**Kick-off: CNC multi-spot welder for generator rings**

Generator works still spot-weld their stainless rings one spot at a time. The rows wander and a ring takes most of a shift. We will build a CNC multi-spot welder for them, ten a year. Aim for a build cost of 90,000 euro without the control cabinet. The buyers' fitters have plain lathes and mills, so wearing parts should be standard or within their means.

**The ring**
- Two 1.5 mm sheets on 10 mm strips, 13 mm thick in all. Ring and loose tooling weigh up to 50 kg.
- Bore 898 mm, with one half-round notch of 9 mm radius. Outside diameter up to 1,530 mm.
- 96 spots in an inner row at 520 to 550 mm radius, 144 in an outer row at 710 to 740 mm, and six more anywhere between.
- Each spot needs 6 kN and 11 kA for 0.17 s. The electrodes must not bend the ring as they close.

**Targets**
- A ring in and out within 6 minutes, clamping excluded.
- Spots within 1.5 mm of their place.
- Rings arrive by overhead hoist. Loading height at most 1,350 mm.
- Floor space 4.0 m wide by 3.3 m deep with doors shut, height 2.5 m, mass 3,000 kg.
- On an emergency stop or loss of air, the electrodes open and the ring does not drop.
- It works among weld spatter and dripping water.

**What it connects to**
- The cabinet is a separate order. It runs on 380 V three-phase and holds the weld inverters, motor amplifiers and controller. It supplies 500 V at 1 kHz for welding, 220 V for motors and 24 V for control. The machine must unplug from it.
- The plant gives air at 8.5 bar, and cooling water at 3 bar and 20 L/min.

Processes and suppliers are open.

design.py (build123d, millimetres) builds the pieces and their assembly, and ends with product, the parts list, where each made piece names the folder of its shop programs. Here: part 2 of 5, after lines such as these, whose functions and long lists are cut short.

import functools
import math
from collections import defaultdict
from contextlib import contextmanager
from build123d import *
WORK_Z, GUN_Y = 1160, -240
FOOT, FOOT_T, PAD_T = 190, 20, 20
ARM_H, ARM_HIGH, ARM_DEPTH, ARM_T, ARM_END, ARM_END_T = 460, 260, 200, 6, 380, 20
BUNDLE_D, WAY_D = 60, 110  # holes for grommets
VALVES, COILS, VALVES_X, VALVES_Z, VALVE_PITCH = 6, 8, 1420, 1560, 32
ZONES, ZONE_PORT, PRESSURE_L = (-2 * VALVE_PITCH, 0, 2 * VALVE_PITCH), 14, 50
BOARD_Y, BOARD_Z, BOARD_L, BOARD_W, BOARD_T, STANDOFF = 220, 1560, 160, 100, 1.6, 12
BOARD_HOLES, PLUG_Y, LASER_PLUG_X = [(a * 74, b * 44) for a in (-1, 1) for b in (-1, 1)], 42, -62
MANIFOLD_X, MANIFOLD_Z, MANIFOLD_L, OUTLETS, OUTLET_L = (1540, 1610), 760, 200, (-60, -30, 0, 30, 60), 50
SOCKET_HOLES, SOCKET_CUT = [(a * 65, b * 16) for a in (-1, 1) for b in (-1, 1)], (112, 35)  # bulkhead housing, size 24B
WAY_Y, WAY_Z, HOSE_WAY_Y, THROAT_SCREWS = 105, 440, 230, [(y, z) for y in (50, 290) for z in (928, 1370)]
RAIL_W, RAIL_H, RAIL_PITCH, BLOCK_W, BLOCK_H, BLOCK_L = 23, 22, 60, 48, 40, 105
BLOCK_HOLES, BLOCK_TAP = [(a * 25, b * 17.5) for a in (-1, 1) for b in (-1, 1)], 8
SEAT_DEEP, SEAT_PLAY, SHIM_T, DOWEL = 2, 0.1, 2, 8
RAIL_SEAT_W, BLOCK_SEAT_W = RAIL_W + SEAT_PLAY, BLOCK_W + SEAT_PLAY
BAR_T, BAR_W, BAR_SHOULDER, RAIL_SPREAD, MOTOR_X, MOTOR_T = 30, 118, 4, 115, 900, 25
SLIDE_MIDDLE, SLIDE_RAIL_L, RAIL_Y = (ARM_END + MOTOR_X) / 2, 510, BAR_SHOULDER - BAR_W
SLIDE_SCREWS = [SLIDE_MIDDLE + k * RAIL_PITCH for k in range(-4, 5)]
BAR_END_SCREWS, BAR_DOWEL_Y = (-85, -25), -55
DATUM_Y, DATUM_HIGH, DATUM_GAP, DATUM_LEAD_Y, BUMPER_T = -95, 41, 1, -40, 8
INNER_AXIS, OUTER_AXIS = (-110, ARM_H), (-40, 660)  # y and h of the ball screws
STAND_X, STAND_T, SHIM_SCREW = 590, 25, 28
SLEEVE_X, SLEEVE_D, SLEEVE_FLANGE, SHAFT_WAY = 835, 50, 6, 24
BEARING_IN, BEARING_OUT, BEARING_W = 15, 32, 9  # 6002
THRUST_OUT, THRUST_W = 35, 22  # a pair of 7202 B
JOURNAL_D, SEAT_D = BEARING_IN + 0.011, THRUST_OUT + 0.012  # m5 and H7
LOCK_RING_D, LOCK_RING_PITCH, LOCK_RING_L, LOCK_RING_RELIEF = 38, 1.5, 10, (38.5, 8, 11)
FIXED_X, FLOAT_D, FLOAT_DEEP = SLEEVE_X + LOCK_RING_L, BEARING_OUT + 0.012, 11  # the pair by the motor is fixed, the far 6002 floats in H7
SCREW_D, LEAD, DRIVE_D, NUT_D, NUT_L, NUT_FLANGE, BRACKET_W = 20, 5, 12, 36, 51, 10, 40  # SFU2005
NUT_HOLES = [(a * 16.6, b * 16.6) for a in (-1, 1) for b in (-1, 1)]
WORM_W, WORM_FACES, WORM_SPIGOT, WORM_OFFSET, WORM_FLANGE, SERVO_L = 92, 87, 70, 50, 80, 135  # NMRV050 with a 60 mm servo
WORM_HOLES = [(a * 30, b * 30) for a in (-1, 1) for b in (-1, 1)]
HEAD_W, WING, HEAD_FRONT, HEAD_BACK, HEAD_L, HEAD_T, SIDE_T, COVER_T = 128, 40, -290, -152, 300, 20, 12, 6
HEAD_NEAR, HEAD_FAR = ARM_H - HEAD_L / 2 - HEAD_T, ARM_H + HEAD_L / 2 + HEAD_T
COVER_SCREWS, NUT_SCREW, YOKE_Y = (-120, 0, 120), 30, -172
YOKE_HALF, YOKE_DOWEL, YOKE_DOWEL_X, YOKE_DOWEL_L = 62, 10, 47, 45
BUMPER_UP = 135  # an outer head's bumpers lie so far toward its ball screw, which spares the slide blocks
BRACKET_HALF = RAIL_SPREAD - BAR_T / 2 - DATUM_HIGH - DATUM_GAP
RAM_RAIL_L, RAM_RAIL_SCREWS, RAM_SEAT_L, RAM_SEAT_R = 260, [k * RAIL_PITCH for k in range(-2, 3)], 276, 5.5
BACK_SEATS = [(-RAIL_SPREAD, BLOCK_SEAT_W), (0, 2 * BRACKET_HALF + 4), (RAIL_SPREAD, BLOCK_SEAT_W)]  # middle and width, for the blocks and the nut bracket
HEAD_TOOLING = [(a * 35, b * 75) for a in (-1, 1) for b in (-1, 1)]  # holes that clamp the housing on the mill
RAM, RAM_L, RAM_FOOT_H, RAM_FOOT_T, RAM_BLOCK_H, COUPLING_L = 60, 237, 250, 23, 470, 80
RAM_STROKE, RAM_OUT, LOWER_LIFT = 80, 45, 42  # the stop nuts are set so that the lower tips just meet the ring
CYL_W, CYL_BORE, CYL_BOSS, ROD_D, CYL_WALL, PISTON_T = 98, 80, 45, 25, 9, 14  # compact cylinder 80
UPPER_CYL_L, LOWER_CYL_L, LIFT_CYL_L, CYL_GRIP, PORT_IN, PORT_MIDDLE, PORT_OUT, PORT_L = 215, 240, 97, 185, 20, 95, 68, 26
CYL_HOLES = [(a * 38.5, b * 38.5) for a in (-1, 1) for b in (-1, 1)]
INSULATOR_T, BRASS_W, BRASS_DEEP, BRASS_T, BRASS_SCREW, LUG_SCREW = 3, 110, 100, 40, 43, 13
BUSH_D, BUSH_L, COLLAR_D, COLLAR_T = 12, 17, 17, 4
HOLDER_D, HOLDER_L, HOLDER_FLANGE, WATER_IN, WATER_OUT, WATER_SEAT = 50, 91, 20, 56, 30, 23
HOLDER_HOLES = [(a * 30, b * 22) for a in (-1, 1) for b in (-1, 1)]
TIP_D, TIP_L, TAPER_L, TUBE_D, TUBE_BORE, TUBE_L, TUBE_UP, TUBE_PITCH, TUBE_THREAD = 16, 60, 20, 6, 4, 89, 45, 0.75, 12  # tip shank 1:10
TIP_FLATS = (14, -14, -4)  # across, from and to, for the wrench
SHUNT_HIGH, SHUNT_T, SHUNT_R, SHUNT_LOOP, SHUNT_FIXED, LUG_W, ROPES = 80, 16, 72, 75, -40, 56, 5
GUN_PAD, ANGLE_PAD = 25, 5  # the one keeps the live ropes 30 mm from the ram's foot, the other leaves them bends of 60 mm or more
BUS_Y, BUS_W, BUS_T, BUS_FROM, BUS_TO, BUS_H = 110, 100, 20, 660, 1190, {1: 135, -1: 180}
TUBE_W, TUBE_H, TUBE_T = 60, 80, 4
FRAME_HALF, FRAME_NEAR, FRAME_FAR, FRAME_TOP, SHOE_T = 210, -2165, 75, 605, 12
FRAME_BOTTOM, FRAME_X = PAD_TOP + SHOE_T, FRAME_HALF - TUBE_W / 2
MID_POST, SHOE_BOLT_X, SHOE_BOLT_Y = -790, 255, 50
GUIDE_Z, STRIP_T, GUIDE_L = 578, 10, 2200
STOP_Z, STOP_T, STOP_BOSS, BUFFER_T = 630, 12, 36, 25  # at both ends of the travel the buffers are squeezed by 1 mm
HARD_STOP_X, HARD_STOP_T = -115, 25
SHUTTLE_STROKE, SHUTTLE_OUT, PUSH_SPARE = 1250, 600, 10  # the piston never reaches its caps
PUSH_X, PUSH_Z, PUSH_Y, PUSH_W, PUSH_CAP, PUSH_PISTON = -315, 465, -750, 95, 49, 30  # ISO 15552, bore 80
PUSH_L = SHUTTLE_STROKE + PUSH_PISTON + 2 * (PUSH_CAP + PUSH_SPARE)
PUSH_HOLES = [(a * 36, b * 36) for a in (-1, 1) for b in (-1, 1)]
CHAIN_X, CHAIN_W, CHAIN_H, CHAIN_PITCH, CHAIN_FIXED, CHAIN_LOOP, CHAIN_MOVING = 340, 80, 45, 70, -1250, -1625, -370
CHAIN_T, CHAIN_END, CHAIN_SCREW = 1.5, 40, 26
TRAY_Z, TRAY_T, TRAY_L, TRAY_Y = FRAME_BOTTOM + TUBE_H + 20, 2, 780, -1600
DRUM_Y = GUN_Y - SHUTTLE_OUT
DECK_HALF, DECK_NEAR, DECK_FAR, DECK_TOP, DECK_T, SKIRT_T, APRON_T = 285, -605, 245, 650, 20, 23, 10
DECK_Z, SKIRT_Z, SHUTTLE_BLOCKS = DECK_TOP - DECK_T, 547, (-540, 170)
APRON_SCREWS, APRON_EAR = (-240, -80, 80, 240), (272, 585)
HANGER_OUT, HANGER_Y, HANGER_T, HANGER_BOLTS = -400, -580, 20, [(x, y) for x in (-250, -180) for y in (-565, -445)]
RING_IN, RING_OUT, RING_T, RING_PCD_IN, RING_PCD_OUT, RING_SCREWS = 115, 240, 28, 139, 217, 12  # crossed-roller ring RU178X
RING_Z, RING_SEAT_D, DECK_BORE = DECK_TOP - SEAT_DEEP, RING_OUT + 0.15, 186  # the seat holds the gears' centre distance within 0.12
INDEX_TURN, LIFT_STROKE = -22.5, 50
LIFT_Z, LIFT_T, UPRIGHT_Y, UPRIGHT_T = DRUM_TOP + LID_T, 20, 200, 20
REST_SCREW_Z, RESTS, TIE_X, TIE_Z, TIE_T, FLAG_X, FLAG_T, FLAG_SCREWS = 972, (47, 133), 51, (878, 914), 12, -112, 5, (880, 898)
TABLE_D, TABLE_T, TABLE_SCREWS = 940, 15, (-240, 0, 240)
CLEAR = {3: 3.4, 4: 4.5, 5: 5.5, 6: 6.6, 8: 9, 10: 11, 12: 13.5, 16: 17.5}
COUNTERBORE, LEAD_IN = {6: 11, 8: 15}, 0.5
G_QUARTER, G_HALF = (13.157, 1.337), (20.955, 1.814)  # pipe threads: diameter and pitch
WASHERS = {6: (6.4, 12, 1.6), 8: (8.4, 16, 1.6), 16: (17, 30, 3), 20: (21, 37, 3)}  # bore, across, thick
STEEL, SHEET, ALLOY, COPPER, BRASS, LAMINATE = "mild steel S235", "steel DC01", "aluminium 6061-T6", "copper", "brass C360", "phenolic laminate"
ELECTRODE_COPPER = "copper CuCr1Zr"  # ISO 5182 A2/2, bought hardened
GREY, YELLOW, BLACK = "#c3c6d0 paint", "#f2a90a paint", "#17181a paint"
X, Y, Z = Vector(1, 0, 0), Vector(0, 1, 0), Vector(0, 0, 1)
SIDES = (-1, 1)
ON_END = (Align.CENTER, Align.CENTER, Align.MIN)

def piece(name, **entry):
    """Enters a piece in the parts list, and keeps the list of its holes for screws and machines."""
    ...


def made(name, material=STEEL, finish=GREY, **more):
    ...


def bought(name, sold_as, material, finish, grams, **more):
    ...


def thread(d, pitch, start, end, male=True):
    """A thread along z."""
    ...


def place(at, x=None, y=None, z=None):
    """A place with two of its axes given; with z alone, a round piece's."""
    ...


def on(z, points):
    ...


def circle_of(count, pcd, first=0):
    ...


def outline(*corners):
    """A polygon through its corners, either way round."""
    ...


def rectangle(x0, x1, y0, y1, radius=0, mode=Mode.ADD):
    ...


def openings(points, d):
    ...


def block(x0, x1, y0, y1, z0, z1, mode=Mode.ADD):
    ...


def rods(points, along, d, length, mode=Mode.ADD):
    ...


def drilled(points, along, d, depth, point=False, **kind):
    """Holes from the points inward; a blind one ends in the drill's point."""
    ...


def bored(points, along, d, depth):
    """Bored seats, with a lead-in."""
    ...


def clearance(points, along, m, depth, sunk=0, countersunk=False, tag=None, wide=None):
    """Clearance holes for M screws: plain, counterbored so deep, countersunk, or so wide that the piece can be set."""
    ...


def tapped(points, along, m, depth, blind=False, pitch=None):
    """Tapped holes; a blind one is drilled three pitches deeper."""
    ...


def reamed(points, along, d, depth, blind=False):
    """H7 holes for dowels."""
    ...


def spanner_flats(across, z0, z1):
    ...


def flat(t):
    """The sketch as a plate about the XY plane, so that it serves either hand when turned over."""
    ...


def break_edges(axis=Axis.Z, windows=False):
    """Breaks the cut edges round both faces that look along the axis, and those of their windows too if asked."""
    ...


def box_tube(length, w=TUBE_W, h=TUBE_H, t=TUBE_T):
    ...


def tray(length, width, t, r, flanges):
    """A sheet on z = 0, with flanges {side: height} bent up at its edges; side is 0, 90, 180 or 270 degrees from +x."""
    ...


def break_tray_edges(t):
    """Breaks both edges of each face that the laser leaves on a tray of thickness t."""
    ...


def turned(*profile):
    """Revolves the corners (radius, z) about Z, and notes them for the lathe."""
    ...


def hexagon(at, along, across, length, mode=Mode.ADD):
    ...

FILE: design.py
@made("Throat board", LAMINATE, "#8a7426 plastic")
def make_throat_board():
    with BuildPart() as p:
        with BuildSketch():
            rectangle(20, 320, 912, 1386, 5)
            for v in SIDES:
                z = WORK_Z + v * BUS_H[v]
                rectangle(BUS_Y - BUS_W / 2 - 4, BUS_Y + BUS_W / 2 + 4, z - BUS_T / 2 - 0.3, z + BUS_T / 2 + 0.3, 3.5, Mode.SUBTRACT)
                rectangle(HOSE_WAY_Y - 40, HOSE_WAY_Y + 40, z - 10, z + 10, 6, Mode.SUBTRACT)
        flat(6)
        clearance(on(3, THROAT_SCREWS), -Z, 8, 6, wide=11)
    return p.part


VALVE_BANK = "valve bank G1/4 in three pressure zones: four 5/2 spring-return and two 5/3 closed-centre solenoid valves, 24 V 3 W a coil, silencers"


@bought("Valve bank", VALVE_BANK, ALLOY, "aluminium", 2200)
def make_valve_bank():
    with BuildPart() as p:
        block(-110, 110, -35, 35, 0, 30)
        for k in range(VALVES):
            x = (k - 2.5) * VALVE_PITCH
            block(x - 13, x + 13, -35, 35, 30, 65)
            block(x - 11, x + 11, -80, -35, 34, 62)
            rods([(x, y, 65) for y in (-14, 14)], Z, 16, 18)
        rods([(x - ZONE_PORT, 35, 15) for x in ZONES], Y, 16, 18)  # a supply and a gauge port for each pair
        tapped([(x + ZONE_PORT, 35, 15) for x in ZONES], -Y, G_QUARTER[0], 12, pitch=G_QUARTER[1])
        tapped([(a * 90, 0, 0) for a in SIDES], Z, 6, 14)
    return p.part


@made("Valve board", "FR4", "green")
def make_valve_board():
    with BuildPart() as p:
        with BuildSketch():
            Rectangle(BOARD_L, BOARD_W)
        extrude(amount=BOARD_T)
        drilled(on(BOARD_T, BOARD_HOLES), -Z, 3.2, BOARD_T, screw=3, sunk=0, tag=None)
    return p.part


@bought("Standoff", "hexagon standoff M3 x 12, male and female", BRASS, "brass", 2, threads=thread(3, 0.5, 0, -6))
def make_standoff():
    with BuildPart() as p:
        hexagon((0, 0, 0), Z, 5.5, STANDOFF)
        rods([(0, 0, 0)], -Z, 3, 6)
        tapped([(0, 0, STANDOFF)], -Z, 3, 8)
    return p.part


@made("Manifold", BRASS, "brass")
def make_manifold():
    with BuildPart() as p:
        with BuildSketch(Plane.YZ):
            rectangle(-20, 20, -32, 18)
        extrude(amount=MANIFOLD_L / 2, both=True)
        for a in SIDES:
            tapped([(a * MANIFOLD_L / 2, 0, 0)], -a * X, 20, 14, blind=True, pitch=1.5)
            drilled([(a * MANIFOLD_L / 2, 0, 0)], -a * X, 14, MANIFOLD_L / 2)
        tapped([(x, 0, 18) for x in OUTLETS], -Z, 10, 13, pitch=1)
        tapped([(a * 45, 0, -32) for a in SIDES], Z, 6, 14, blind=True)
    return p.part


@bought("Water fitting", "push-in fitting M10 x 1 with face seal, for 10 mm hose", BRASS, "nickel", 18, threads=thread(10, 1, 0, -7))
def make_water_fitting():
    with BuildPart() as p:
        turned((2.5, -7), (5, -7), (5, 0), (7, 0), (7, 22), (2.5, 22))
        hexagon((0, 0, 0), Z, 15, 7)
        rods([(0, 0, 0)], Z, 5, 7, Mode.SUBTRACT)
    return p.part


def branch_body(d):
    turned((2.5, -7), (5, -7), (5, 0), (7, 0), (7, 7), (d / 2, 9), (d / 2, 35), (7, 37), (7, OUTLET_L), (2.5, OUTLET_L))
    hexagon((0, 0, 0), Z, 15, 7)
    rods([(0, 0, 0)], Z, 5, 7, Mode.SUBTRACT)


@bought("Water cock", "mini ball valve M10 x 1 with face seal, push-in for 10 mm hose", BRASS, "nickel", 55, threads=thread(10, 1, 0, -7))
def make_water_cock():
    with BuildPart() as p:
        branch_body(20)
        block(-3, 3, 9, 15, 12, 34)
    return p.part


@bought("Flow switch", "flow switch with indicator and check valve, 1.5 L/min, 24 V 100 mA, M10 x 1, push-in for 10 mm hose", BRASS, "nickel", 90,
        threads=thread(10, 1, 0, -7))
def make_flow_switch():
    with BuildPart() as p:
        branch_body(24)
    return p.part


@bought("Hose barb", "hose barb M20 x 1.5 for 16 mm bore, with bonded seal and clip", BRASS, "brass", 70, threads=thread(20, 1.5, 0, -11))
def make_hose_barb():
    with BuildPart() as p:
        hexagon((0, 0, 0), Z, 27, 8)
        rods([(0, 0, -11)], Z, 20, 46)
        rods([(0, 0, -11)], Z, 13, 46, Mode.SUBTRACT)
    return p.part


@bought("Manifold plug", "hexagon plug M20 x 1.5 with bonded seal", BRASS, "brass", 60, threads=thread(20, 1.5, 0, -11))
def make_manifold_plug():
    with BuildPart() as p:
        hexagon((0, 0, 0), Z, 27, 8)
        rods([(0, 0, 0)], -Z, 20, 11)
    return p.part


@bought("Earth lug", "crimp cable lug 70 mm2 for M10, tinned", COPPER, "tin", 40)
def make_earth_lug():
    with BuildPart() as p:
        with BuildSketch():
            Circle(12)
            rectangle(0, 26, -7, 7)
        extrude(amount=4)
        rods([(20, 0, 8.5)], X, 16, 26)
        clearance([(0, 0, 4)], -Z, 10, 4)
    return p.part


def socket(pins, d):
    block(-72, 72, -24, 24, 0, 5)
    block(-56, 56, -22, 22, 5, 30)
    block(-53, 53, -19, 19, 12, 30, Mode.SUBTRACT)
    block(44, 53, 13, 19, 12, 30)  # key
    block(2 - SOCKET_CUT[0] / 2, SOCKET_CUT[0] / 2 - 2, 1 - SOCKET_CUT[1] / 2, SOCKET_CUT[1] / 2 - 1, -30, 0)
    rods(on(12, pins), Z, d, 14)
    clearance(on(5, SOCKET_HOLES), -Z, 4, 5)


@bought("Power socket", "heavy-duty connector size 24B, 2 poles and earth, 350 A continuous, 1000 V", "aluminium A380", "dark grey paint", 650)
def make_power_socket():
    with BuildPart() as p:
        socket([(x, 0) for x in (-30, 0, 30)], 12)
    return p.part


@bought("Control socket", "heavy-duty connector size 24B, modular: five servo inserts 16 A 400 V, 24 V 10 A, signals", "aluminium A380", "dark grey paint", 500)
def make_control_socket():
    with BuildPart() as p:
        socket([(x, y) for x in range(-36, 37, 18) for y in (-7, 7)], 4)
    return p.part


# ---------------------------------------------------------------- guides and head slides

def rail_section(play=0):
    half = [(RAIL_W / 2 + play, -play), (RAIL_W / 2 + play, 7), (8.5 + play, 10), (8.5 + play, 13), (RAIL_W / 2 + play, 16), (RAIL_W / 2 + play, RAIL_H + play)]
    with BuildSketch(Plane.YZ) as section:
        outline(*half, *[(-y, z) for y, z in reversed(half)])
    return section.sketch


def guide_rail(length, holes):
    extrude(rail_section(), length / 2, both=True)
    clearance([(x, 0, RAIL_H) for x in holes], -Z, 6, RAIL_H, sunk=9)


def guide_block():
    block(-BLOCK_L / 2 + 13, BLOCK_L / 2 - 13, -BLOCK_W / 2, BLOCK_W / 2, 5.5, BLOCK_H)
    block(-BLOCK_L / 2, BLOCK_L / 2, 1 - BLOCK_W / 2, BLOCK_W / 2 - 1, 5.5, BLOCK_H - 1)  # end caps with wipers
    extrude(rail_section(0.03), BLOCK_L, both=True, mode=Mode.SUBTRACT)
    tapped(on(BLOCK_H, BLOCK_HOLES), -Z, 6, BLOCK_TAP)


SLIDE_GUIDE, RAM_GUIDE, SHUTTLE_GUIDE = (f"linear ball guide HGR25 x {length} with HGH25HA blocks" for length in (SLIDE_RAIL_L, RAM_RAIL_L, GUIDE_L))


@bought("Slide rail", SLIDE_GUIDE, "bearing steel 100Cr6", "steel", 1640)
def make_slide_rail():
    with BuildPart() as p:
        guide_rail(SLIDE_RAIL_L, [x - SLIDE_MIDDLE for x in SLIDE_SCREWS])
    return p.part


@bought("Slide block", SLIDE_GUIDE, "bearing steel 100Cr6", "blackened steel", 690)
def make_slide_block():
    with BuildPart() as p:
        guide_block()
    return p.part


@bought("Ram rail", RAM_GUIDE, "bearing steel 100Cr6", "steel", 835)
def make_ram_rail():
    with BuildPart() as p:
        guide_rail(RAM_RAIL_L, RAM_RAIL_SCREWS)
    return p.part


@bought("Ram block", RAM_GUIDE, "bearing steel 100Cr6", "steel", 690)
def make_ram_block():
    with BuildPart() as p:
        guide_block()
    return p.part


BALL_SCREW = "ball screw SFU2005 with flanged nut, ends machined"
WORM_X = MOTOR_X + MOTOR_T + SLEEVE_FLANGE + WORM_FACES / 2
DRIVE_END, KEY_W, KEY_DEEP, KEY_L = 978, 4, 2.5, 32
KEY_X, LOCK_X = DRIVE_END - 5 - KEY_L / 2, FIXED_X + THRUST_W
LOCK_THREAD = thread(BEARING_IN, 1, LOCK_X + 11, LOCK_X - 2)


def ball_screw(start):
    """Along z, which counts as the machine's x: far journal, ball track, near journal, lock nut's thread, keyed drive end."""
    r, j, t, d = SCREW_D / 2, JOURNAL_D / 2, BEARING_IN / 2, DRIVE_D / 2 - 0.01
    turned((0, start - 11), (j - 0.5, start - 11), (j, start - 10.5), (j, start), (r, start), (r, FIXED_X), (j, FIXED_X), (j, LOCK_X - 2), (t, LOCK_X - 2),
           (t, LOCK_X + 11), (d, LOCK_X + 12), (d, DRIVE_END - 0.5), (d - 0.5, DRIVE_END), (0, DRIVE_END))
    block(0.01 - KEY_W / 2, KEY_W / 2 - 0.01, DRIVE_D / 2 - KEY_DEEP, d, KEY_X - KEY_L / 2, KEY_X + KEY_L / 2, Mode.SUBTRACT)


@bought("Inner ball screw", BALL_SCREW, "steel C45", "steel", 1300, threads=LOCK_THREAD)
def make_inner_ball_screw():
    with BuildPart() as p:
        ball_screw(ARM_END)
    return p.part


@bought("Outer ball screw", BALL_SCREW, "steel C45", "steel", 820, threads=LOCK_THREAD)
def make_outer_ball_screw():
    with BuildPart() as p:
        ball_screw(STAND_X)
    return p.part


@bought("Ball nut", BALL_SCREW, "case-hardening steel 16MnCr5", "steel", 300)
def make_ball_nut():
    with BuildPart() as p:
        with BuildSketch():
            Circle(29)
            Rectangle(44, 60, mode=Mode.INTERSECT)
        extrude(amount=NUT_FLANGE)
        rods([(0, 0, 0)], -Z, NUT_D - 0.04, NUT_L - NUT_FLANGE)
        rods([(0, 0, NUT_FLANGE)], -Z, SCREW_D + 0.06, NUT_L, Mode.SUBTRACT)
        clearance(on(NUT_FLANGE, NUT_HOLES), -Z, 6, NUT_FLANGE)
        drilled([(0, b * 23.5, NUT_FLANGE) for b in SIDES], -Z, CLEAR[6], NUT_FLANGE)  # two of its six holes stay empty
    return p.part


@bought("Drive key", "parallel key DIN 6885 B 4 x 4 x 32", "steel C45", "steel", 4)
def make_drive_key():
    with BuildPart() as p:
        block(-KEY_W / 2, KEY_W / 2, DRIVE_D / 2 - KEY_DEEP, DRIVE_D / 2 - KEY_DEEP + KEY_W, -KEY_L / 2, KEY_L / 2)
    return p.part


@bought("Bearing nut", "self-locking slotted nut M15 x 1", "steel C45", "zinc steel", 14, threads=thread(BEARING_IN, 1, 0, 8, male=False))
def make_bearing_nut():
    with BuildPart() as p:
        turned((BEARING_IN / 2, 0), (10, 0), (12, 1), (12, 8), (BEARING_IN / 2, 8))
        with PolarLocations(12, 4):
            Box(4, 4, 8, align=ON_END, mode=Mode.SUBTRACT)
    return p.part


def circlip(inner, outer, thick):
    with BuildSketch() as ring:
        Circle(outer / 2)
        Circle(inner / 2, mode=Mode.SUBTRACT)
        rectangle(0, outer, -3, 3, mode=Mode.SUBTRACT)
    extrude(ring.sketch, -thick)


THRUST_PAIR = "angular contact ball bearings 7202 B, 15 x 35 x 11, sealed, a matched pair back to back, preloaded, 17 kN static thrust"


@bought("Thrust pair inner", THRUST_PAIR, "bearing steel 100Cr6", "steel", 35)
def make_thrust_pair_inner():
    with BuildPart() as p:
        turned((BEARING_IN / 2, 0), (11.3, 0), (11.3, 4), (10.3, 5), (10.3, THRUST_W - 5), (11.3, THRUST_W - 4), (11.3, THRUST_W), (BEARING_IN / 2, THRUST_W))
    return p.part


@bought("Thrust pair outer", THRUST_PAIR, "bearing steel 100Cr6", "steel", 55)
def make_thrust_pair_outer():
    half = [(THRUST_OUT / 2, 0), (14, 0), (14, 0.3), (11.35, 0.3), (11.35, 4), (10.32, 5.01)]
    with BuildPart() as p:
        turned(*half, *[(r, THRUST_W - z) for r, z in reversed(half)])
    return p.part


@made("Lock ring", "steel C45", "blackened steel", threads=thread(LOCK_RING_D, LOCK_RING_PITCH, 0, LOCK_RING_L))
def make_lock_ring():
    """Clamps the outer rings of the thrust pair in their sleeve; it goes in with threadlocker."""
    r = LOCK_RING_D / 2
    with BuildPart() as p:
        turned((11, 0), (r, 0), (r, LOCK_RING_L - 1), (r - 1, LOCK_RING_L), (14.5, LOCK_RING_L), (14.5, LOCK_RING_L - 2), (11, LOCK_RING_L - 2))
        drilled([(a * 14.5, 0, 0) for a in SIDES], Z, 3, 4, point=True)  # for a pin spanner
    return p.part


@piece("Bearing inner ring", bought="BEARING 6002")
def make_bearing_inner_ring():
    with BuildPart() as p:
        turned((BEARING_IN / 2, 0), (10.2, 0), (10.2, 3.5), (9.6, 3.5), (9.6, 5.5), (10.2, 5.5), (10.2, BEARING_W), (BEARING_IN / 2, BEARING_W))
    return p.part


@piece("Bearing outer ring", bought="BEARING 6002")
def make_bearing_outer_ring():
    with BuildPart() as p:
        turned((10.25, 0.3), (13, 0.3), (13, 0), (BEARING_OUT / 2, 0), (BEARING_OUT / 2, BEARING_W), (13, BEARING_W), (13, BEARING_W - 0.3),
               (10.25, BEARING_W - 0.3),
               (10.25, 5.48), (9.62, 5.48), (9.62, 3.52), (10.25, 3.52))
    return p.part


@made("Bearing sleeve", "steel C45", "steel", threads=thread(LOCK_RING_D, LOCK_RING_PITCH, 0, LOCK_RING_RELIEF[1], male=False))
def make_bearing_sleeve():
    """Holds the thrust pair and centres the gearbox, which clamps its flange to the motor plate."""
    r, neck, seat, spigot = SLEEVE_D / 2 - 0.02, MOTOR_X + MOTOR_T - SLEEVE_X, SEAT_D / 2, WORM_SPIGOT / 2 + 0.02
    end, floor, (relief_d, thread_end, seat_start) = neck + SLEEVE_FLANGE, LOCK_X - SLEEVE_X, LOCK_RING_RELIEF
    with BuildPart() as p:
        turned((LOCK_RING_D / 2, 0), (r - 1, 0), (r, 1), (r, neck), (51, neck), (51, end), (spigot + LEAD_IN, end), (spigot, end - LEAD_IN), (spigot, end - 3),
               (18, end - 3), (18, floor + 5), (14.5, floor + 5), (14.5, floor), (seat, floor), (seat, seat_start + LEAD_IN), (seat + LEAD_IN, seat_start),
               (relief_d / 2, seat_start), (relief_d / 2, thread_end), (LOCK_RING_D / 2, thread_end))
        clearance(on(end, WORM_HOLES), -Z, 8, SLEEVE_FLANGE)
    return p.part


@made("Screw shim", SHEET, "steel")
def make_screw_shim():
    """Ground to fit under a bearing stand or a nut yoke, so that the outer ball screw runs free from end to end."""
    with BuildPart() as p:
        with BuildSketch():
            RectangleRounded(2 * SHIM_SCREW + 22, STAND_T, 2)
            openings([(a * SHIM_SCREW, 0) for a in SIDES], CLEAR[8])
        flat(SHIM_T)
    return p.part


def proximity_switch(high):
    rods([(0, 0, -14)], Z, 12, 14 + high)
    hexagon((0, 0, 0), Z, 17, 4)
    rods([(0, 0, 14)], -Y, 8, 16)


@bought("Datum switch", "inductive proximity switch M12 x 1, 55 long, 24 V PNP, range 4 mm on steel, side lead", BRASS, "nickel", 40, threads=thread(12, 1, 0, -14))
def make_datum_switch():
    with BuildPart() as p:
        proximity_switch(DATUM_HIGH)
    return p.part


@bought("Head bumper", "rubber bumper 20 x 8 with an M6 stud", "rubber NR", "black rubber", 8, threads=thread(6, 1, 0, -10))
def make_head_bumper():
    with BuildPart() as p:
        turned((0, -10), (3, -10), (3, 0), (10, 0), (10, BUMPER_T - 1), (9, BUMPER_T), (0, BUMPER_T))
    return p.part


@made("Bearing stand", STEEL, "blackened steel")
def make_bearing_stand():
    foot = ARM_H + RAIL_SPREAD + BAR_T / 2 + SHIM_T - OUTER_AXIS[1]
    with BuildPart() as p:
        with BuildSketch():
            outline((-39, foot), (39, foot), (39, 26), (-39, 26))
            chamfer(vertices().group_by(Axis.Y)[-1], 2)
        flat(STAND_T)
        drilled([(0, 0, STAND_T / 2)], -Z, SHAFT_WAY, STAND_T)
        bored([(0, 0, STAND_T / 2)], -Z, FLOAT_D, FLOAT_DEEP)
        clearance([(a * SHIM_SCREW, 26, 0) for a in SIDES], -Y, 8, 26 - foot, sunk=12)
    return p.part


@made("Motor plate")
def make_motor_plate():
    near, far = ARM_H - ARM_HIGH / 2, ARM_H + ARM_HIGH / 2
    with BuildPart() as p:
        with BuildSketch():
            outline((-0.5, near), (-110, near), (-185, near + 70), (-185, far + 30), (-95, far + 120), (-0.5, far + 120))
        flat(MOTOR_T)
        break_edges()
        bored(on(MOTOR_T / 2, (INNER_AXIS, OUTER_AXIS)), -Z, SLEEVE_D, MOTOR_T)
        clearance([(y + a, h + b, MOTOR_T / 2) for y, h in (INNER_AXIS, OUTER_AXIS) for a, b in WORM_HOLES], -Z, 8, MOTOR_T)
        clearance([(y, ARM_H + b * RAIL_SPREAD, MOTOR_T / 2) for y in BAR_END_SCREWS for b in SIDES], -Z, 10, MOTOR_T)
        reamed([(BAR_DOWEL_Y, ARM_H + b * RAIL_SPREAD, MOTOR_T / 2) for b in SIDES], -Z, DOWEL, MOTOR_T)
    return p.part


GEAR_SERVO = "servo gear motor 400 W 220 V 2.8 A, 1.27 N m, absolute encoder, on a worm gearbox NMRV050 10:1, bushed for a 12 mm shaft"


@bought("Worm case", GEAR_SERVO, "aluminium A380", "aluminium", 2700)
def make_worm_case():
    """The output runs along z, the motor stands toward +x, and the worm lies toward +y."""
    with BuildPart() as p:
        with BuildSketch():
            rectangle(-60, 60, -60, 84, 10)
        flat(WORM_W - 10)
        for y in (-60, 72):
            for z in SIDES:  # open pockets between the feet
                block(-44, 44, y, y + 12, z * 18, z * 33, Mode.SUBTRACT)
            for z in (-10, 0, 10):  # cooling fins
                block(-44, 44, y, y + 12, z - 3, z + 3, Mode.SUBTRACT)
        rods([(a * 52, 84, b * 33) for a in SIDES for b in SIDES], -Y, 8.5, 10, Mode.SUBTRACT)
        rods([(0, 0, -WORM_FACES / 2)], Z, 102, WORM_FACES)
        rods([(0, 0, -WORM_W / 2)], Z, WORM_SPIGOT, WORM_W)
        rods([(55, WORM_OFFSET, 0)], X, 54, 18)
        block(WORM_FLANGE - 8, WORM_FLANGE, WORM_OFFSET - 31, WORM_OFFSET + 31, -31, 31)
        for a in SIDES:
            rods([(0, 0, a * WORM_W / 2)], -a * Z, 60.1, 4, Mode.SUBTRACT)
            tapped(on(a * WORM_FACES / 2, WORM_HOLES), -a * Z, 8, 10)
        rods([(0, 0, -WORM_W / 2)], Z, 35.06, WORM_W, Mode.SUBTRACT)
        rods([(0, 0, -10.03)], Z, 73, 20.06, Mode.SUBTRACT)
    return p.part


@bought("Worm output", GEAR_SERVO, "steel C45", "steel", 1000)
def make_worm_output():
    end, bore = WORM_W / 2 - 5, DRIVE_D / 2
    with BuildPart() as p:
        turned((bore, -end), (17.5, -end), (17.5, -10), (36, -10), (36, 10), (17.5, 10), (17.5, end), (bore, end))
        block(-KEY_W / 2 - 0.01, KEY_W / 2 + 0.01, 0, bore + 1.8, -end, end, Mode.SUBTRACT)
    return p.part


def servo(across, length):
    """A servo along z, with its encoder cap and one plug for power and encoder on +x."""
    with BuildSketch() as section:
        Rectangle(across, across)
        chamfer(vertices(), across / 8)
    extrude(section.sketch, length - 28)
    rods([(0, 0, length - 28)], Z, across - 4, 28)
    block(across / 2 - 2, across / 2 + 18, -11, 11, length - 62, length - 34)


@bought("Slide servo", GEAR_SERVO, ALLOY, BLACK, 1300)
def make_slide_servo():
    with BuildPart() as p:
        servo(60, SERVO_L)
    return p.part


@made("Nut bracket", ALLOY, "black anodised")
def make_nut_bracket():
    front = HEAD_BACK - SEAT_DEEP - INNER_AXIS[0]
    with BuildPart() as p:
        with BuildSketch():
            rectangle(-BRACKET_HALF, BRACKET_HALF, front, 28, 4)
        flat(BRACKET_W)
        bored([(0, 0, BRACKET_W / 2)], -Z, NUT_D, BRACKET_W)
        tapped(on(BRACKET_W / 2, NUT_HOLES), -Z, 6, 14, blind=True)
        tapped([(a * NUT_SCREW, front, 0) for a in SIDES], Y, 8, 20, blind=True)
    return p.part


@made("Nut yoke", ALLOY, "black anodised")
def make_nut_yoke():
    """Reaches from the top of an outer head back to its ball screw; x runs along the screw."""
    y, high = YOKE_Y - OUTER_AXIS[0], 2 * (OUTER_AXIS[1] - HEAD_FAR - SHIM_T)
    with BuildPart() as p:
        with BuildSketch():
            rectangle(-YOKE_HALF, YOKE_HALF, y - 14, y + 14)
            rectangle(-BRACKET_W / 2, BRACKET_W / 2, y, 28)
            fillet(vertices().filter_by(lambda v: abs(v.X) < 30 and v.Y < 0), 11)
        flat(high)
        bored([(BRACKET_W / 2, 0, 0)], -X, NUT_D, BRACKET_W)
        tapped([(BRACKET_W / 2, a, b) for a, b in NUT_HOLES], -X, 6, 14, blind=True)
        clearance([(a * SHIM_SCREW, y, high / 2) for a in SIDES], -Z, 8, high)
        reamed([(a * YOKE_DOWEL_X, y, high / 2) for a in SIDES], -Z, YOKE_DOWEL, high)
    return p.part


@bought("Pull dowel", f"hardened dowel pin ISO 8735 {YOKE_DOWEL} m6 x {YOKE_DOWEL_L}, tapped M6 for its puller", "bearing steel 100Cr6", "steel", 25)
def make_pull_dowel():
    with BuildPart() as p:
        r = (YOKE_DOWEL + 0.012) / 2  # m6
        turned((0, 0), (r - 0.5, 0), (r, 1), (r, YOKE_DOWEL_L - 1), (r - 0.5, YOKE_DOWEL_L), (0, YOKE_DOWEL_L))
        tapped([(0, 0, YOKE_DOWEL_L)], -Z, 6, 10, blind=True)
    return p.part


# ---------------------------------------------------------------- heads

@made("Head back", finish=YELLOW)
def make_head_back():
    """Its rear has seats for the slide blocks and the nut bracket, its front one for the ram's rail."""
    x0, x1, seat = -HEAD_W / 2, HEAD_W / 2 + WING, HEAD_T / 2 - SEAT_DEEP
    with BuildPart() as p:
        with BuildSketch():
            rectangle(x0, x1, -HEAD_L / 2, HEAD_L / 2)
        flat(HEAD_T)
        for y, width in BACK_SEATS:
            block(x0, x1, y - width / 2, y + width / 2, -HEAD_T / 2, -seat, Mode.SUBTRACT)
        with BuildSketch(Plane.XY.offset(seat)):
            RectangleRounded(RAIL_SEAT_W, RAM_SEAT_L, RAM_SEAT_R)
        extrude(amount=SEAT_DEEP, mode=Mode.SUBTRACT)
        clearance([(x, b * RAIL_SPREAD + y, HEAD_T / 2) for b in SIDES for x, y in BLOCK_HOLES], -Z, 6, HEAD_T - SEAT_DEEP, sunk=9)
        clearance([(0, b * NUT_SCREW, seat) for b in SIDES], -Z, 8, 2 * seat, sunk=8.5)
        tapped([(0, y, seat) for y in RAM_RAIL_SCREWS], -Z, 6, HEAD_T - SEAT_DEEP)
        drilled(on(HEAD_T / 2, HEAD_TOOLING), -Z, CLEAR[6], HEAD_T, tooling=True)
        for x, way, levels in ((x0, X, SIDES), (x1, -X, (-1, 0, 1))):
            tapped([(x, b * BUMPER_UP, 0) for b in levels], way, 6, 12, blind=True)  # for the bumpers of either hand
    return p.part


@made("Head side", finish=YELLOW)
def make_head_side():
    with BuildPart() as p:
        with BuildSketch():
            rectangle(-HEAD_L / 2, HEAD_L / 2, HEAD_FRONT + COVER_T, HEAD_BACK - HEAD_T)
        flat(SIDE_T)
        tapped([(h, HEAD_FRONT + COVER_T, 0) for h in COVER_SCREWS], Y, 4, 12, blind=True)
    return p.part


def head_end(front):
    half = HEAD_W / 2
    outline((-half, front), (half, front), (half, GUN_Y), (half + WING, HEAD_BACK - HEAD_T), (half + WING, HEAD_BACK), (-half, HEAD_BACK))


@made("Cylinder plate", finish=YELLOW)
def make_cylinder_plate():
    with BuildPart() as p:
        with BuildSketch():
            head_end(HEAD_FRONT - 2)
            openings([(0, GUN_Y)], CYL_BOSS + 2)  # the cylinder is set in line with the ram
        flat(HEAD_T)
        break_edges()
        tapped([(x, GUN_Y + y, HEAD_T / 2) for x, y in CYL_HOLES], -Z, 8, HEAD_T)
        tapped([(a * SHIM_SCREW, YOKE_Y, HEAD_T / 2) for a in SIDES], -Z, 8, HEAD_T)
        reamed([(a * YOKE_DOWEL_X, YOKE_Y, HEAD_T / 2) for a in SIDES], -Z, YOKE_DOWEL, HEAD_T)
    return p.part


@made("Throat plate", finish=YELLOW)
def make_throat_plate():
    with BuildPart() as p:
        with BuildSketch():
            head_end(HEAD_FRONT + COVER_T)
            rectangle(-RAM / 2 - 3, RAM / 2 + 3, HEAD_FRONT - 10, GUN_Y + RAM / 2 + 4, 3, Mode.SUBTRACT)
        flat(HEAD_T)
    return p.part


@made("Head cover", finish=YELLOW)
def make_head_cover():
    with BuildPart() as p:
        with BuildSketch():
            rectangle(-HEAD_W / 2, HEAD_W / 2, -HEAD_L / 2 - HEAD_T, HEAD_L / 2 - 0.5, 1)
        flat(COVER_T)
        break_edges()
        clearance([(a * (HEAD_W - SIDE_T) / 2, h, COVER_T / 2) for a in SIDES for h in COVER_SCREWS], -Z, 4, COVER_T, countersunk=True)
    return p.part


RAM_TOP = RAM_FOOT_H + RAM_FOOT_T + RAM_L
COUPLING_TOP = RAM_TOP + COUPLING_L


@made("Ram", finish=YELLOW, threads=[])
def make_ram():
    with BuildPart() as p:
        with BuildSketch():
            Rectangle(RAM, RAM)
        extrude(amount=RAM_L)
        tapped([(0, 0, RAM_L)], -Z, 20, 27, blind=True, pitch=1.5)
        clearance([(u, -RAM / 2, RAM_L - RAM_TOP + RAM_BLOCK_H + h) for h, u in BLOCK_HOLES], Y, 6, RAM)
    return p.part


@bought("Floating joint", "floating joint M20 x 1.5, 18 kN, 1 mm and 5 degrees of float", "steel C45", "zinc steel", 1000, threads=thread(20, 1.5, 0, -24))
def make_floating_joint():
    with BuildPart() as p:
        turned((0, -24), (10, -24), (10, 0), (25, 0), (27, 2), (27, 43), (25, 45), (0, 45))
        hexagon((0, 0, 45), Z, 32, COUPLING_L - 45)
        tapped([(0, 0, COUPLING_L)], -Z, 20, 27, pitch=1.5)
    return p.part


@made("Ram foot", finish=YELLOW)
def make_ram_foot():
    with BuildPart() as p:
        with BuildSketch():
            RectangleRounded(124, 90, 3)
        flat(RAM_FOOT_T)
        tapped([(a * BRASS_SCREW, 0, RAM_FOOT_T / 2) for a in SIDES], -Z, 8, RAM_FOOT_T)
    return p.part

def cylinder_barrel(length, chambers, tail=False):
    """A compact cylinder on z = 0, its rod toward -z and its speed controllers on +x."""
    with BuildSketch() as section:
        Rectangle(CYL_W, CYL_W)
        chamfer(vertices(), 4)
        with GridLocations(1, CYL_W, 1, 2):
            Rectangle(6, 10, mode=Mode.SUBTRACT)  # slots for the reed switch
        with GridLocations(CYL_W, 56, 2, 2):
            Rectangle(4, 5, mode=Mode.SUBTRACT)
    extrude(section.sketch, length)
    rods([(0, 0, 0)], -Z, CYL_BOSS, 5)
    for z0, z1 in chambers:
        rods([(0, 0, z0)], Z, CYL_BORE, z1 - z0, Mode.SUBTRACT)
    rods([(0, 0, -5)], Z, ROD_D + 0.06, 5 + (length if tail else chambers[-1][1]), Mode.SUBTRACT)
    for _, top in chambers[:-1]:  # the seam between the halves of a tandem
        with BuildSketch(Plane.XY.offset(top + CYL_WALL)) as seam:
            Rectangle(CYL_W, CYL_W)
            Rectangle(CYL_W - 1.6, CYL_W - 1.6, mode=Mode.SUBTRACT)
        extrude(seam.sketch, 1.5, mode=Mode.SUBTRACT)
    for y, z in ((-14, PORT_IN), *[(0, PORT_MIDDLE)] * (len(chambers) - 1), (14, length - PORT_IN)):
        rods([(CYL_W / 2, y, z)], X, 18, PORT_OUT + 9 - CYL_W / 2)
        rods([(PORT_OUT, y, z)], Z, 15, PORT_L)


def piston(top):
    rods([(0, 0, top)], -Z, CYL_BORE - 1, PISTON_T)
    rods([(0, 0, top - 4)], -Z, CYL_BORE - 0.06, PISTON_T - 8)  # piston seal


CHAMBER = RAM_STROKE + PISTON_T
TANDEM = [(CYL_WALL + k * (CHAMBER + CYL_WALL), (k + 1) * (CHAMBER + CYL_WALL)) for k in range(2)]
ROD_END, ROD_THREAD_L = COUPLING_TOP + 13 - HEAD_FAR, 37
ROD_THREAD = thread(20, 1.5, ROD_END, ROD_END - ROD_THREAD_L)
STOP_NUT_Z, STOP_NUT_DEEP, STOP_THREAD, STOP_PITCH = LOWER_CYL_L + LOWER_LIFT, 58, 30, 2
TAIL = STOP_NUT_Z + STOP_NUT_DEEP - STOP_PITCH, LOWER_CYL_L + RAM_STROKE + 1
UPPER_CYLINDER = "tandem air cylinder, bore 80, stroke 80, 6 kN at 6.3 bar, with speed controllers, a pilot check valve that keeps it open, and reed switches"
LOWER_CYLINDER = "tandem air cylinder, bore 80, stroke 80 set by a self-locking stop nut, 7.2 kN at 8 bar, with speed controllers and reed switches"


def tandem_rod(end):
    rods([(0, 0, ROD_END)], Z, ROD_D, end - ROD_END)
    rods([(0, 0, ROD_END)], -Z, 20, ROD_THREAD_L)
    for _, top in TANDEM:
        piston(top)


@bought("Upper cylinder", UPPER_CYLINDER, ALLOY, "aluminium", 2700)
def make_upper_cylinder():
    with BuildPart() as p:
        cylinder_barrel(UPPER_CYL_L, TANDEM)
        clearance(on(UPPER_CYL_L, CYL_HOLES), -Z, 8, UPPER_CYL_L, sunk=UPPER_CYL_L - CYL_GRIP)
    return p.part


@bought("Upper piston rod", UPPER_CYLINDER, "steel C45", "chrome", 1400, threads=ROD_THREAD)
def make_upper_piston_rod():
    with BuildPart() as p:
        tandem_rod(TANDEM[-1][1])
    return p.part


@bought("Lower cylinder", LOWER_CYLINDER, ALLOY, "aluminium", 3200)
def make_lower_cylinder():
    with BuildPart() as p:
        cylinder_barrel(LOWER_CYL_L, TANDEM, tail=True)
        clearance(on(LOWER_CYL_L, CYL_HOLES), -Z, 8, LOWER_CYL_L, sunk=LOWER_CYL_L - CYL_GRIP)
    return p.part


@bought("Lower piston rod", LOWER_CYLINDER, "steel C45", "chrome", 2150, threads=ROD_THREAD + thread(STOP_THREAD, STOP_PITCH, *TAIL))
def make_lower_piston_rod():
    with BuildPart() as p:
        tandem_rod(TAIL[1])
        rods([(0, 0, TAIL[1])], Z, STOP_THREAD, TAIL[0] - TAIL[1])
    return p.part


@bought("Stop nut", LOWER_CYLINDER, "steel C45", "chrome", 650, threads=thread(STOP_THREAD, STOP_PITCH, 0, STOP_NUT_DEEP, male=False))
def make_stop_nut():
    with BuildPart() as p:
        turned((STOP_THREAD / 2, 0), (25, 0), (27, 2), (27, 44), (20, 46), (20, 60), (18, 62), (0, 62), (0, STOP_NUT_DEEP), (STOP_THREAD / 2, STOP_NUT_DEEP))
    return p.part


@bought("Reed switch", "reed switch for a 6 mm slot, 24 V 100 mA, with clamp screw", "PA6", "black plastic", 2)
def make_reed_switch():
    with BuildPart() as p:
        block(-3, 3, -6, 0, -14, 14)
    return p.part


@made("Ram insulator", LAMINATE, "#8a7426 plastic")
def make_ram_insulator():
    with BuildPart() as p:
        with BuildSketch():
            RectangleRounded(BRASS_W + 4, BRASS_DEEP - 1, 3)
        flat(INSULATOR_T)
        drilled([(a * BRASS_SCREW, 0, INSULATOR_T / 2) for a in SIDES], -Z, BUSH_D + 0.2, INSULATOR_T)
    return p.part


@made("Insulating bush", LAMINATE, "#8a7426 plastic")
def make_insulating_bush():
    with BuildPart() as p:
        turned((4.25, -BUSH_L), (BUSH_D / 2 - 0.5, -BUSH_L), (BUSH_D / 2, 0.5 - BUSH_L), (BUSH_D / 2, 0), (COLLAR_D / 2, 0), (COLLAR_D / 2, COLLAR_T),
               (4.25, COLLAR_T))
    return p.part


BRASS_SUNK = BRASS_T - TABLE_T


@made("Brass block", BRASS, "brass")
def make_brass_block():
    with BuildPart() as p:
        with BuildSketch():
            Rectangle(BRASS_W, BRASS_DEEP)
        extrude(amount=BRASS_T)
        drilled([(a * BRASS_SCREW, 0, 0) for a in SIDES], Z, BUSH_D + 0.2, BRASS_T)
        drilled([(a * BRASS_SCREW, 0, 0) for a in SIDES], Z, COLLAR_D + 1, BRASS_SUNK, seat=True)
        tapped(on(0, HOLDER_HOLES), Z, 8, 18, blind=True)
        tapped([(a * LUG_SCREW, BRASS_DEEP / 2, BRASS_T / 2) for a in SIDES], -Y, 8, 20, blind=True)
        drilled([(0, -BRASS_DEEP / 2, BRASS_T / 2)], Y, 10, 15, point=True)
    return p.part


@bought("Blanking plug", "silicone blanking plug for an 18 mm hole", "silicone", "black rubber", 3)
def make_blanking_plug():
    """Keeps spatter and water from the earthed screw in a live brass block."""
    r = (COLLAR_D + 1) / 2 + 0.2
    with BuildPart() as p:
        turned((0, 0), (r, 0), (r, 9), (r - 1, 10), (0, 10))
    return p.part


@made("Electrode holder", ELECTRODE_COPPER, "copper", threads=thread(TUBE_D, TUBE_PITCH, WATER_OUT + 7, TUBE_UP + 2, male=False))
def make_electrode_holder():
    r, neck, seat = HOLDER_D / 2, HOLDER_L - HOLDER_FLANGE, TIP_D / 2 - 0.01
    with BuildPart() as p:
        turned((seat, 0), (r - 2, 0), (r, 2), (r, neck), (49, neck), (49, HOLDER_L), (0, HOLDER_L), (0, TAPER_L + 3), (seat - (TAPER_L + 3) / 20, TAPER_L + 3))
        block(-42, 42, -33, 33, -1, HOLDER_L, Mode.INTERSECT)
        drilled([(0, 0, 0)], Z, 12, WATER_OUT + 5, point=True, lathe=True)  # the water returns round the tube
        drilled([(0, 0, 0)], Z, TUBE_D - TUBE_PITCH, WATER_IN + 3, point=True, lathe=True)
        rods([(0, 0, 0)], Z, TUBE_D, TUBE_UP + 2, Mode.SUBTRACT)  # tapped for the tube
        for z in (WATER_IN, WATER_OUT):
            drilled([(r, 0, z)], -X, 18, r - WATER_SEAT, seat=True)  # a flat for the fitting's seal
            tapped([(WATER_SEAT, 0, z)], -X, 10, 9, blind=True, pitch=1)
            drilled([(WATER_SEAT, 0, z)], -X, 4, WATER_SEAT)
        clearance(on(neck, HOLDER_HOLES), Z, 8, HOLDER_FLANGE)
    return p.part


@made("Electrode tip", ELECTRODE_COPPER, "copper")
def make_electrode_tip():
    r = TIP_D / 2
    with BuildPart() as p:
        turned((0, -TIP_L), (4, -TIP_L), (r, 9 - TIP_L), (r, 0), (r - TAPER_L / 20, TAPER_L), (0, TAPER_L))
        spanner_flats(*TIP_FLATS)
        drilled([(0, 0, TAPER_L)], -Z, 9, TAPER_L + TIP_L - 12, point=True, lathe=True)
    return p.part


@made("Water tube", BRASS, "brass", threads=thread(TUBE_D, TUBE_PITCH, TUBE_L, TUBE_L - TUBE_THREAD))
def make_water_tube():
    """Leads the water to within 4 mm of the tip's floor; it is set in its holder with threadlocker."""
    with BuildPart() as p:
        with BuildSketch():
            Circle(TUBE_D / 2)
            Circle(TUBE_BORE / 2, mode=Mode.SUBTRACT)
        extrude(amount=TUBE_L)
    return p.part


SHUNT = "flexible copper shunt, five 120 mm2 ropes in pressed lugs, 2.5 kA continuous"


def shunt_lug(pad):
    block(-LUG_W / 2, LUG_W / 2, 0, pad, -BRASS_T / 2, BRASS_T / 2)
    block(-LUG_W / 2, LUG_W / 2, pad, pad + SHUNT_T, -SHUNT_HIGH / 2, SHUNT_HIGH / 2)


@bought("Shunt lug", SHUNT + ": its tapped end", COPPER, "copper", 720)
def make_shunt_lug():
    with BuildPart() as p:
        shunt_lug(ANGLE_PAD)
        tapped([(a * LUG_SCREW, 0, 0) for a in SIDES], Y, 8, ANGLE_PAD + SHUNT_T)
    return p.part


@bought("Gun lug", SHUNT + ": its drilled end", COPPER, "copper", 1090)
def make_gun_lug():
    with BuildPart() as p:
        shunt_lug(GUN_PAD)
        clearance([(a * LUG_SCREW, 0, 0) for a in SIDES], Y, 8, GUN_PAD + SHUNT_T)
    return p.part


# ---------------------------------------------------------------- guide frame

FRAME_L, FRAME_MIDDLE = FRAME_FAR - FRAME_NEAR, (FRAME_FAR + FRAME_NEAR) / 2
POST_HIGH = FRAME_TOP - FRAME_BOTTOM - 2 * TUBE_H
GUIDE_SCREWS = [k * RAIL_PITCH for k in range(-18, 19)]
STOP_BOTTOM, STOP_TOP = FRAME_BOTTOM + 3, STOP_Z + 25


@made("Frame rail")
def make_frame_rail():
    with BuildPart() as p:
        box_tube(FRAME_L)
        drilled([(0, 0, -TUBE_H / 2)], Z, 6, TUBE_T)  # vent
    return p.part


@made("Frame post")
def make_frame_post():
    with BuildPart() as p:
        box_tube(POST_HIGH)
        drilled([(0, TUBE_W / 2, 0)], -Y, 6, TUBE_T)  # vent
    return p.part


@made("Frame tie")
def make_frame_tie():
    with BuildPart() as p:
        box_tube(2 * (FRAME_HALF - TUBE_W))
        drilled([(0, 0, -TUBE_H / 2)], Z, 6, TUBE_T)  # vent
    return p.part


@made("Frame shoe")
def make_frame_shoe():
    with BuildPart() as p:
        with BuildSketch():
            rectangle(FRAME_HALF - TUBE_W, SHOE_BOLT_X + 25, -75, 75, 8)
        flat(SHOE_T)
        break_edges()
        clearance([(SHOE_BOLT_X, b * SHOE_BOLT_Y, SHOE_T / 2) for b in SIDES], -Z, 12, SHOE_T)
    return p.part


@made("Rail strip")
def make_rail_strip():
    with BuildPart() as p:
        with BuildSketch():
            Rectangle(GUIDE_L + 20, 40)
        extrude(amount=STRIP_T + SEAT_DEEP)
        block(-GUIDE_L, GUIDE_L, -RAIL_SEAT_W / 2, RAIL_SEAT_W / 2, STRIP_T, STRIP_T + SEAT_DEEP, Mode.SUBTRACT)
        tapped([(x, 0, STRIP_T) for x in GUIDE_SCREWS], -Z, 6, STRIP_T)
    return p.part


@bought("Shuttle rail", SHUTTLE_GUIDE, "bearing steel 100Cr6", "steel", 7060)
def make_shuttle_rail():
    with BuildPart() as p:
        guide_rail(GUIDE_L, GUIDE_SCREWS)
    return p.part


@bought("Shuttle block", SHUTTLE_GUIDE, "bearing steel 100Cr6", "steel", 690)
def make_shuttle_block():
    with BuildPart() as p:
        guide_block()
    return p.part


@made("Stop plate")
def make_stop_plate():
    with BuildPart() as p:
        with BuildSketch():
            rectangle(-TUBE_W / 2, TUBE_W / 2, STOP_BOTTOM, STOP_TOP, 3)
        flat(STOP_T)
        break_edges()
    return p.part


@made("Stop rib")
def make_stop_rib():
    with BuildPart() as p:
        with BuildSketch():
            outline((0, STOP_BOTTOM), (50, STOP_BOTTOM), (50, STOP_TOP - 8), (42, STOP_TOP), (0, STOP_TOP))
        flat(STOP_T)
        break_edges()
    return p.part


@made("Stop boss")
def make_stop_boss():
    with BuildPart() as p:
        turned((0, 0), (22, 0), (22, STOP_BOSS - 1), (21, STOP_BOSS), (0, STOP_BOSS))
        tapped([(0, 0, STOP_BOSS)], -Z, 8, 18, blind=True)
    return p.part


@bought("Buffer", "rubber buffer 45 x 25 with an M8 stud", "rubber NR", "black rubber", 70, threads=thread(8, 1.25, 0, -15))
def make_buffer():
    with BuildPart() as p:
        Cylinder(22.5, BUFFER_T, align=ON_END)
        fillet(p.edges().sort_by(Axis.Z)[-1], 3)
        rods([(0, 0, 0)], -Z, 8, 15)
    return p.part


@made("Stop block")
def make_stop_block():
    """Carries the screw that sets the table's axis on the line of the guns."""
    with BuildPart() as p:
        with BuildSketch():
            rectangle(-30, 30, FRAME_TOP, STOP_TOP)
            chamfer(vertices().group_by(Axis.Y)[-1], 6)
        flat(HARD_STOP_T)
        tapped([(0, STOP_Z, HARD_STOP_T / 2)], -Z, 16, HARD_STOP_T)
    return p.part


MOUNT_OUT, MOUNT_T, MOUNT_HALF = -370, 15, 60


@made("Cylinder mount")
def make_cylinder_mount():
    with BuildPart() as p:
        with BuildSketch():
            rectangle(MOUNT_OUT, -FRAME_HALF, PUSH_Z - MOUNT_HALF, PUSH_Z + MOUNT_HALF)
            openings([(PUSH_X, PUSH_Z)], CYL_BOSS + 0.6)
        flat(MOUNT_T)
        clearance([(PUSH_X + x, PUSH_Z + z, MOUNT_T / 2) for x, z in PUSH_HOLES], -Z, 10, MOUNT_T)
    return p.part


@made("Mount shelf")
def make_mount_shelf():
    with BuildPart() as p:
        with BuildSketch():
            outline((MOUNT_OUT, PUSH_Y), (-FRAME_HALF, PUSH_Y), (-FRAME_HALF, PUSH_Y - 150), (-FRAME_HALF - 60, PUSH_Y - 150), (MOUNT_OUT, PUSH_Y - 40))
        flat(PAD_T)
    return p.part


@made("Cylinder rest")
def make_cylinder_rest():
    top = PUSH_Z - PUSH_W / 2
    with BuildPart() as p:
        with BuildSketch():
            outline((MOUNT_OUT, top), (-FRAME_HALF, top), (-FRAME_HALF, top - 60), (MOUNT_OUT, top - 25))
        flat(MOUNT_T)
    return p.part


SHUTTLE_CYLINDER = f"air cylinder ISO 15552, bore 80, stroke {SHUTTLE_STROKE + 2 * PUSH_SPARE}, cushioned, 2.7 kN at 6 bar, with speed controllers"
PUSH_ROD_OUT, PUSH_THREAD_L = PUSH_Y - (GUN_Y + HANGER_Y + HANGER_T / 2 + WASHERS[20][2]), 45


@bought("Shuttle cylinder", SHUTTLE_CYLINDER, ALLOY, "#8f8d8c paint", 9500)
def make_shuttle_cylinder():
    with BuildPart() as p:
        with BuildSketch():
            RectangleRounded(PUSH_W, PUSH_W, 9)
        extrude(amount=PUSH_L)
        for a in SIDES:
            block(a * (PUSH_W / 2 - 5), a * PUSH_W, -3, 3, PUSH_CAP, PUSH_L - PUSH_CAP, Mode.SUBTRACT)  # slots for the reed switches
            block(-22, 22, a * (PUSH_W / 2 - 3), a * PUSH_W, PUSH_CAP, PUSH_L - PUSH_CAP, Mode.SUBTRACT)
        rods([(0, 0, 0)], -Z, CYL_BOSS, 35)
        rods([(0, 0, PUSH_CAP)], Z, CYL_BORE, PUSH_L - 2 * PUSH_CAP, Mode.SUBTRACT)
        rods([(0, 0, -35)], Z, ROD_D + 0.06, 35 + PUSH_CAP, Mode.SUBTRACT)
        for z in (25, PUSH_L - 25):
            rods([(PUSH_W / 2, 0, z)], X, 20, 32)
            rods([(PUSH_W / 2 + 22, 0, z)], Y, 16, 28)
        tapped(on(0, PUSH_HOLES), Z, 10, 18)
    return p.part


@bought("Shuttle piston rod", SHUTTLE_CYLINDER, "steel C45", "chrome", 5800, threads=thread(20, 1.5, -PUSH_ROD_OUT, -PUSH_ROD_OUT - PUSH_THREAD_L))
def make_shuttle_piston_rod():
    with BuildPart() as p:
        rods([(0, 0, -PUSH_ROD_OUT)], Z, ROD_D, PUSH_ROD_OUT + PUSH_L - PUSH_CAP - PUSH_SPARE)
        rods([(0, 0, -PUSH_ROD_OUT)], -Z, 20, PUSH_THREAD_L)
        rods([(0, 0, PUSH_L - PUSH_CAP - PUSH_SPARE)], -Z, CYL_BORE - 0.06, PUSH_PISTON)
    return p.part


ROD_SLEEVE_D, ROD_SLEEVE_L = 27, HANGER_T + 0.3


@made("Rod sleeve", "steel C45", "blackened steel")
def make_rod_sleeve():
    """The rod nut tightens on this, so that the rod floats in the hanger: 1.5 mm sideways, 0.3 mm lengthways."""
    r = ROD_SLEEVE_D / 2
    with BuildPart() as p:
        turned((10.25, 0), (r, 0), (r, ROD_SLEEVE_L), (10.25, ROD_SLEEVE_L))
    return p.part


@made("Rod nut", "steel C45", "blackened steel")
def make_rod_nut():
    with BuildPart() as p:
        turned((0, 0), (26, 0), (27, 1), (27, 34), (25, 36), (0, 36))
        tapped([(0, 0, 0)], Z, 20, 24.5, blind=True, pitch=1.5)
        drilled([(27, 0, 18)], -X, 6, 8, point=True)  # for a pin spanner
        tapped([(-27, 0, 12)], X, 6, 18)  # for a set screw
    return p.part


@made("Tray arm")
def make_tray_arm():
    with BuildPart() as p:
        with BuildSketch():
            rectangle(FRAME_HALF - TUBE_W + 10, CHAIN_X + 40, -20, 20)
        flat(PAD_T)
        tapped([(CHAIN_X + b * CHAIN_SCREW, 0, PAD_T / 2) for b in SIDES], -Z, 6, PAD_T)
    return p.part


TRAY_ARM = CHAIN_FIXED - CHAIN_END / 2 - TRAY_Y
CHAIN_TRAY = (TRAY_L, CHAIN_W + 14, TRAY_T, TRAY_T, {90: 30, 270: 30})


@made("Chain tray", SHEET)
def make_chain_tray():
    with BuildPart() as p:
        tray(*CHAIN_TRAY)
        break_tray_edges(TRAY_T)
        clearance([(a * TRAY_ARM, b * CHAIN_SCREW, TRAY_T) for a in SIDES for b in SIDES], -Z, 6, TRAY_T)
    return p.part


CHAIN_LOW, CHAIN_HIGH = TRAY_Z + TRAY_T + CHAIN_H / 2, DECK_TOP - CHAIN_H / 2


@bought("Cable chain", "energy chain 80 x 45, R116, with end brackets", "PA6", "black plastic", 500, flexible=True)
def make_cable_chain():
    """Lies in the XY plane, with x along the shuttle's travel and y upward."""
    r, middle, half = (CHAIN_HIGH - CHAIN_LOW) / 2, (CHAIN_HIGH + CHAIN_LOW) / 2, CHAIN_H / 2
    moving, side = DRUM_Y + CHAIN_MOVING, CHAIN_W / 2 - CHAIN_T
    with BuildLine() as run:
        Line((moving - CHAIN_END, CHAIN_HIGH), (CHAIN_LOOP, CHAIN_HIGH))
        ThreePointArc((CHAIN_LOOP, CHAIN_HIGH), (CHAIN_LOOP - r, middle), (CHAIN_LOOP, CHAIN_LOW))
        Line((CHAIN_LOOP, CHAIN_LOW), (CHAIN_FIXED - CHAIN_END, CHAIN_LOW))
    path = run.wire()
    links = round(path.length / CHAIN_PITCH)
    at = lambda k: place(path @ (k / links), x=path % (k / links), z=Z)
    with BuildPart() as p:
        for a in SIDES:
            with BuildSketch(Plane.XY.offset(a * (side - CHAIN_T / 2))):
                with Locations((CHAIN_LOOP, middle)):
                    Circle(r + half)
                    Circle(r - half, mode=Mode.SUBTRACT)
                rectangle(CHAIN_LOOP, CHAIN_LOOP + 2 * r, 0, 2 * CHAIN_HIGH, mode=Mode.SUBTRACT)
                rectangle(CHAIN_LOOP, moving, CHAIN_HIGH - half, CHAIN_HIGH + half)
                rectangle(CHAIN_LOOP, CHAIN_FIXED, CHAIN_LOW - half, CHAIN_LOW + half)
            flat(CHAIN_T)
        with Locations(*[at(k + 0.5) for k in range(links)]):
            with GridLocations(1, CHAIN_H - 4, 1, 2):
                Box(26, CHAIN_T, 2 * side - CHAIN_T)  # cross bars
        with Locations(*[at(k) * Pos(0, 0, a * side) for k in range(links + 1) for a in SIDES]):
            Cylinder(11, CHAIN_T)  # pivots
        for x, y, way in ((moving, CHAIN_HIGH, 1), (CHAIN_FIXED, CHAIN_LOW, -1)):
            block(x - CHAIN_END, x, y + way * (half - CHAIN_T), y + way * half, -side, side)
            clearance([(x - CHAIN_END / 2, y + way * half, b * CHAIN_SCREW) for b in SIDES], -way * Y, 6, CHAIN_T)
    return p.part


# ---------------------------------------------------------------- carriage

FLAG_Y = -UPRIGHT_Y - TIE_T - FLAG_T / 2
FLAG_BOTTOM = 700
SWITCH_AT = Vector(FLAG_X, FLAG_Y).rotate(Axis.Z, INDEX_TURN)
DECK_WAY = (100, -300)


@made("Deck")
def make_deck():
    with BuildPart() as p:
        with BuildSketch():
            rectangle(-DECK_HALF, DECK_HALF, DECK_NEAR, DECK_FAR)
            openings([DECK_WAY], BUNDLE_D)  # cable way
        flat(DECK_T)
        break_edges()
        drilled([(0, 0, DECK_T / 2)], -Z, DECK_BORE, DECK_T, fit=True)  # the cradle's dowels are set from this bore
        bored([(0, 0, DECK_T / 2)], -Z, RING_SEAT_D, SEAT_DEEP)
        tapped(on(DECK_T / 2 - SEAT_DEEP, circle_of(RING_SCREWS, RING_PCD_OUT)), -Z, 8, DECK_T - SEAT_DEEP)
        tapped(on(DECK_T / 2, HANGER_BOLTS), -Z, 12, DECK_T)
        tapped([(SWITCH_AT.X, SWITCH_AT.Y, DECK_T / 2)], -Z, 12, DECK_T, pitch=1)
        for y, way in ((DECK_NEAR, Y), (DECK_FAR, -Y)):
            tapped([(x, y, 0) for x in APRON_SCREWS], way, 8, 14, blind=True)
    return p.part


@made("Skirt")
def make_skirt():
    with BuildPart() as p:
        with BuildSketch():
            rectangle(DECK_NEAR, DECK_FAR, SKIRT_Z, DECK_Z)
        flat(SKIRT_T)
        break_edges()
        clearance([(y + a, GUIDE_Z + b, SKIRT_T / 2) for y in SHUTTLE_BLOCKS for a, b in BLOCK_HOLES], -Z, 6, SKIRT_T)
        for y, way in ((DECK_NEAR, X), (DECK_FAR, -X)):
            tapped([(y, APRON_EAR[1], 0)], way, 8, 14, blind=True)
    return p.part


@made("Block shim", SHEET, "steel")
def make_block_shim():
    """Ground to fill the gap between a shuttle block and its skirt, once the carriage is on."""
    with BuildPart() as p:
        with BuildSketch():
            RectangleRounded(76, BLOCK_W, 2)
            openings(BLOCK_HOLES, CLEAR[6])
        flat(SHIM_T)
    return p.part
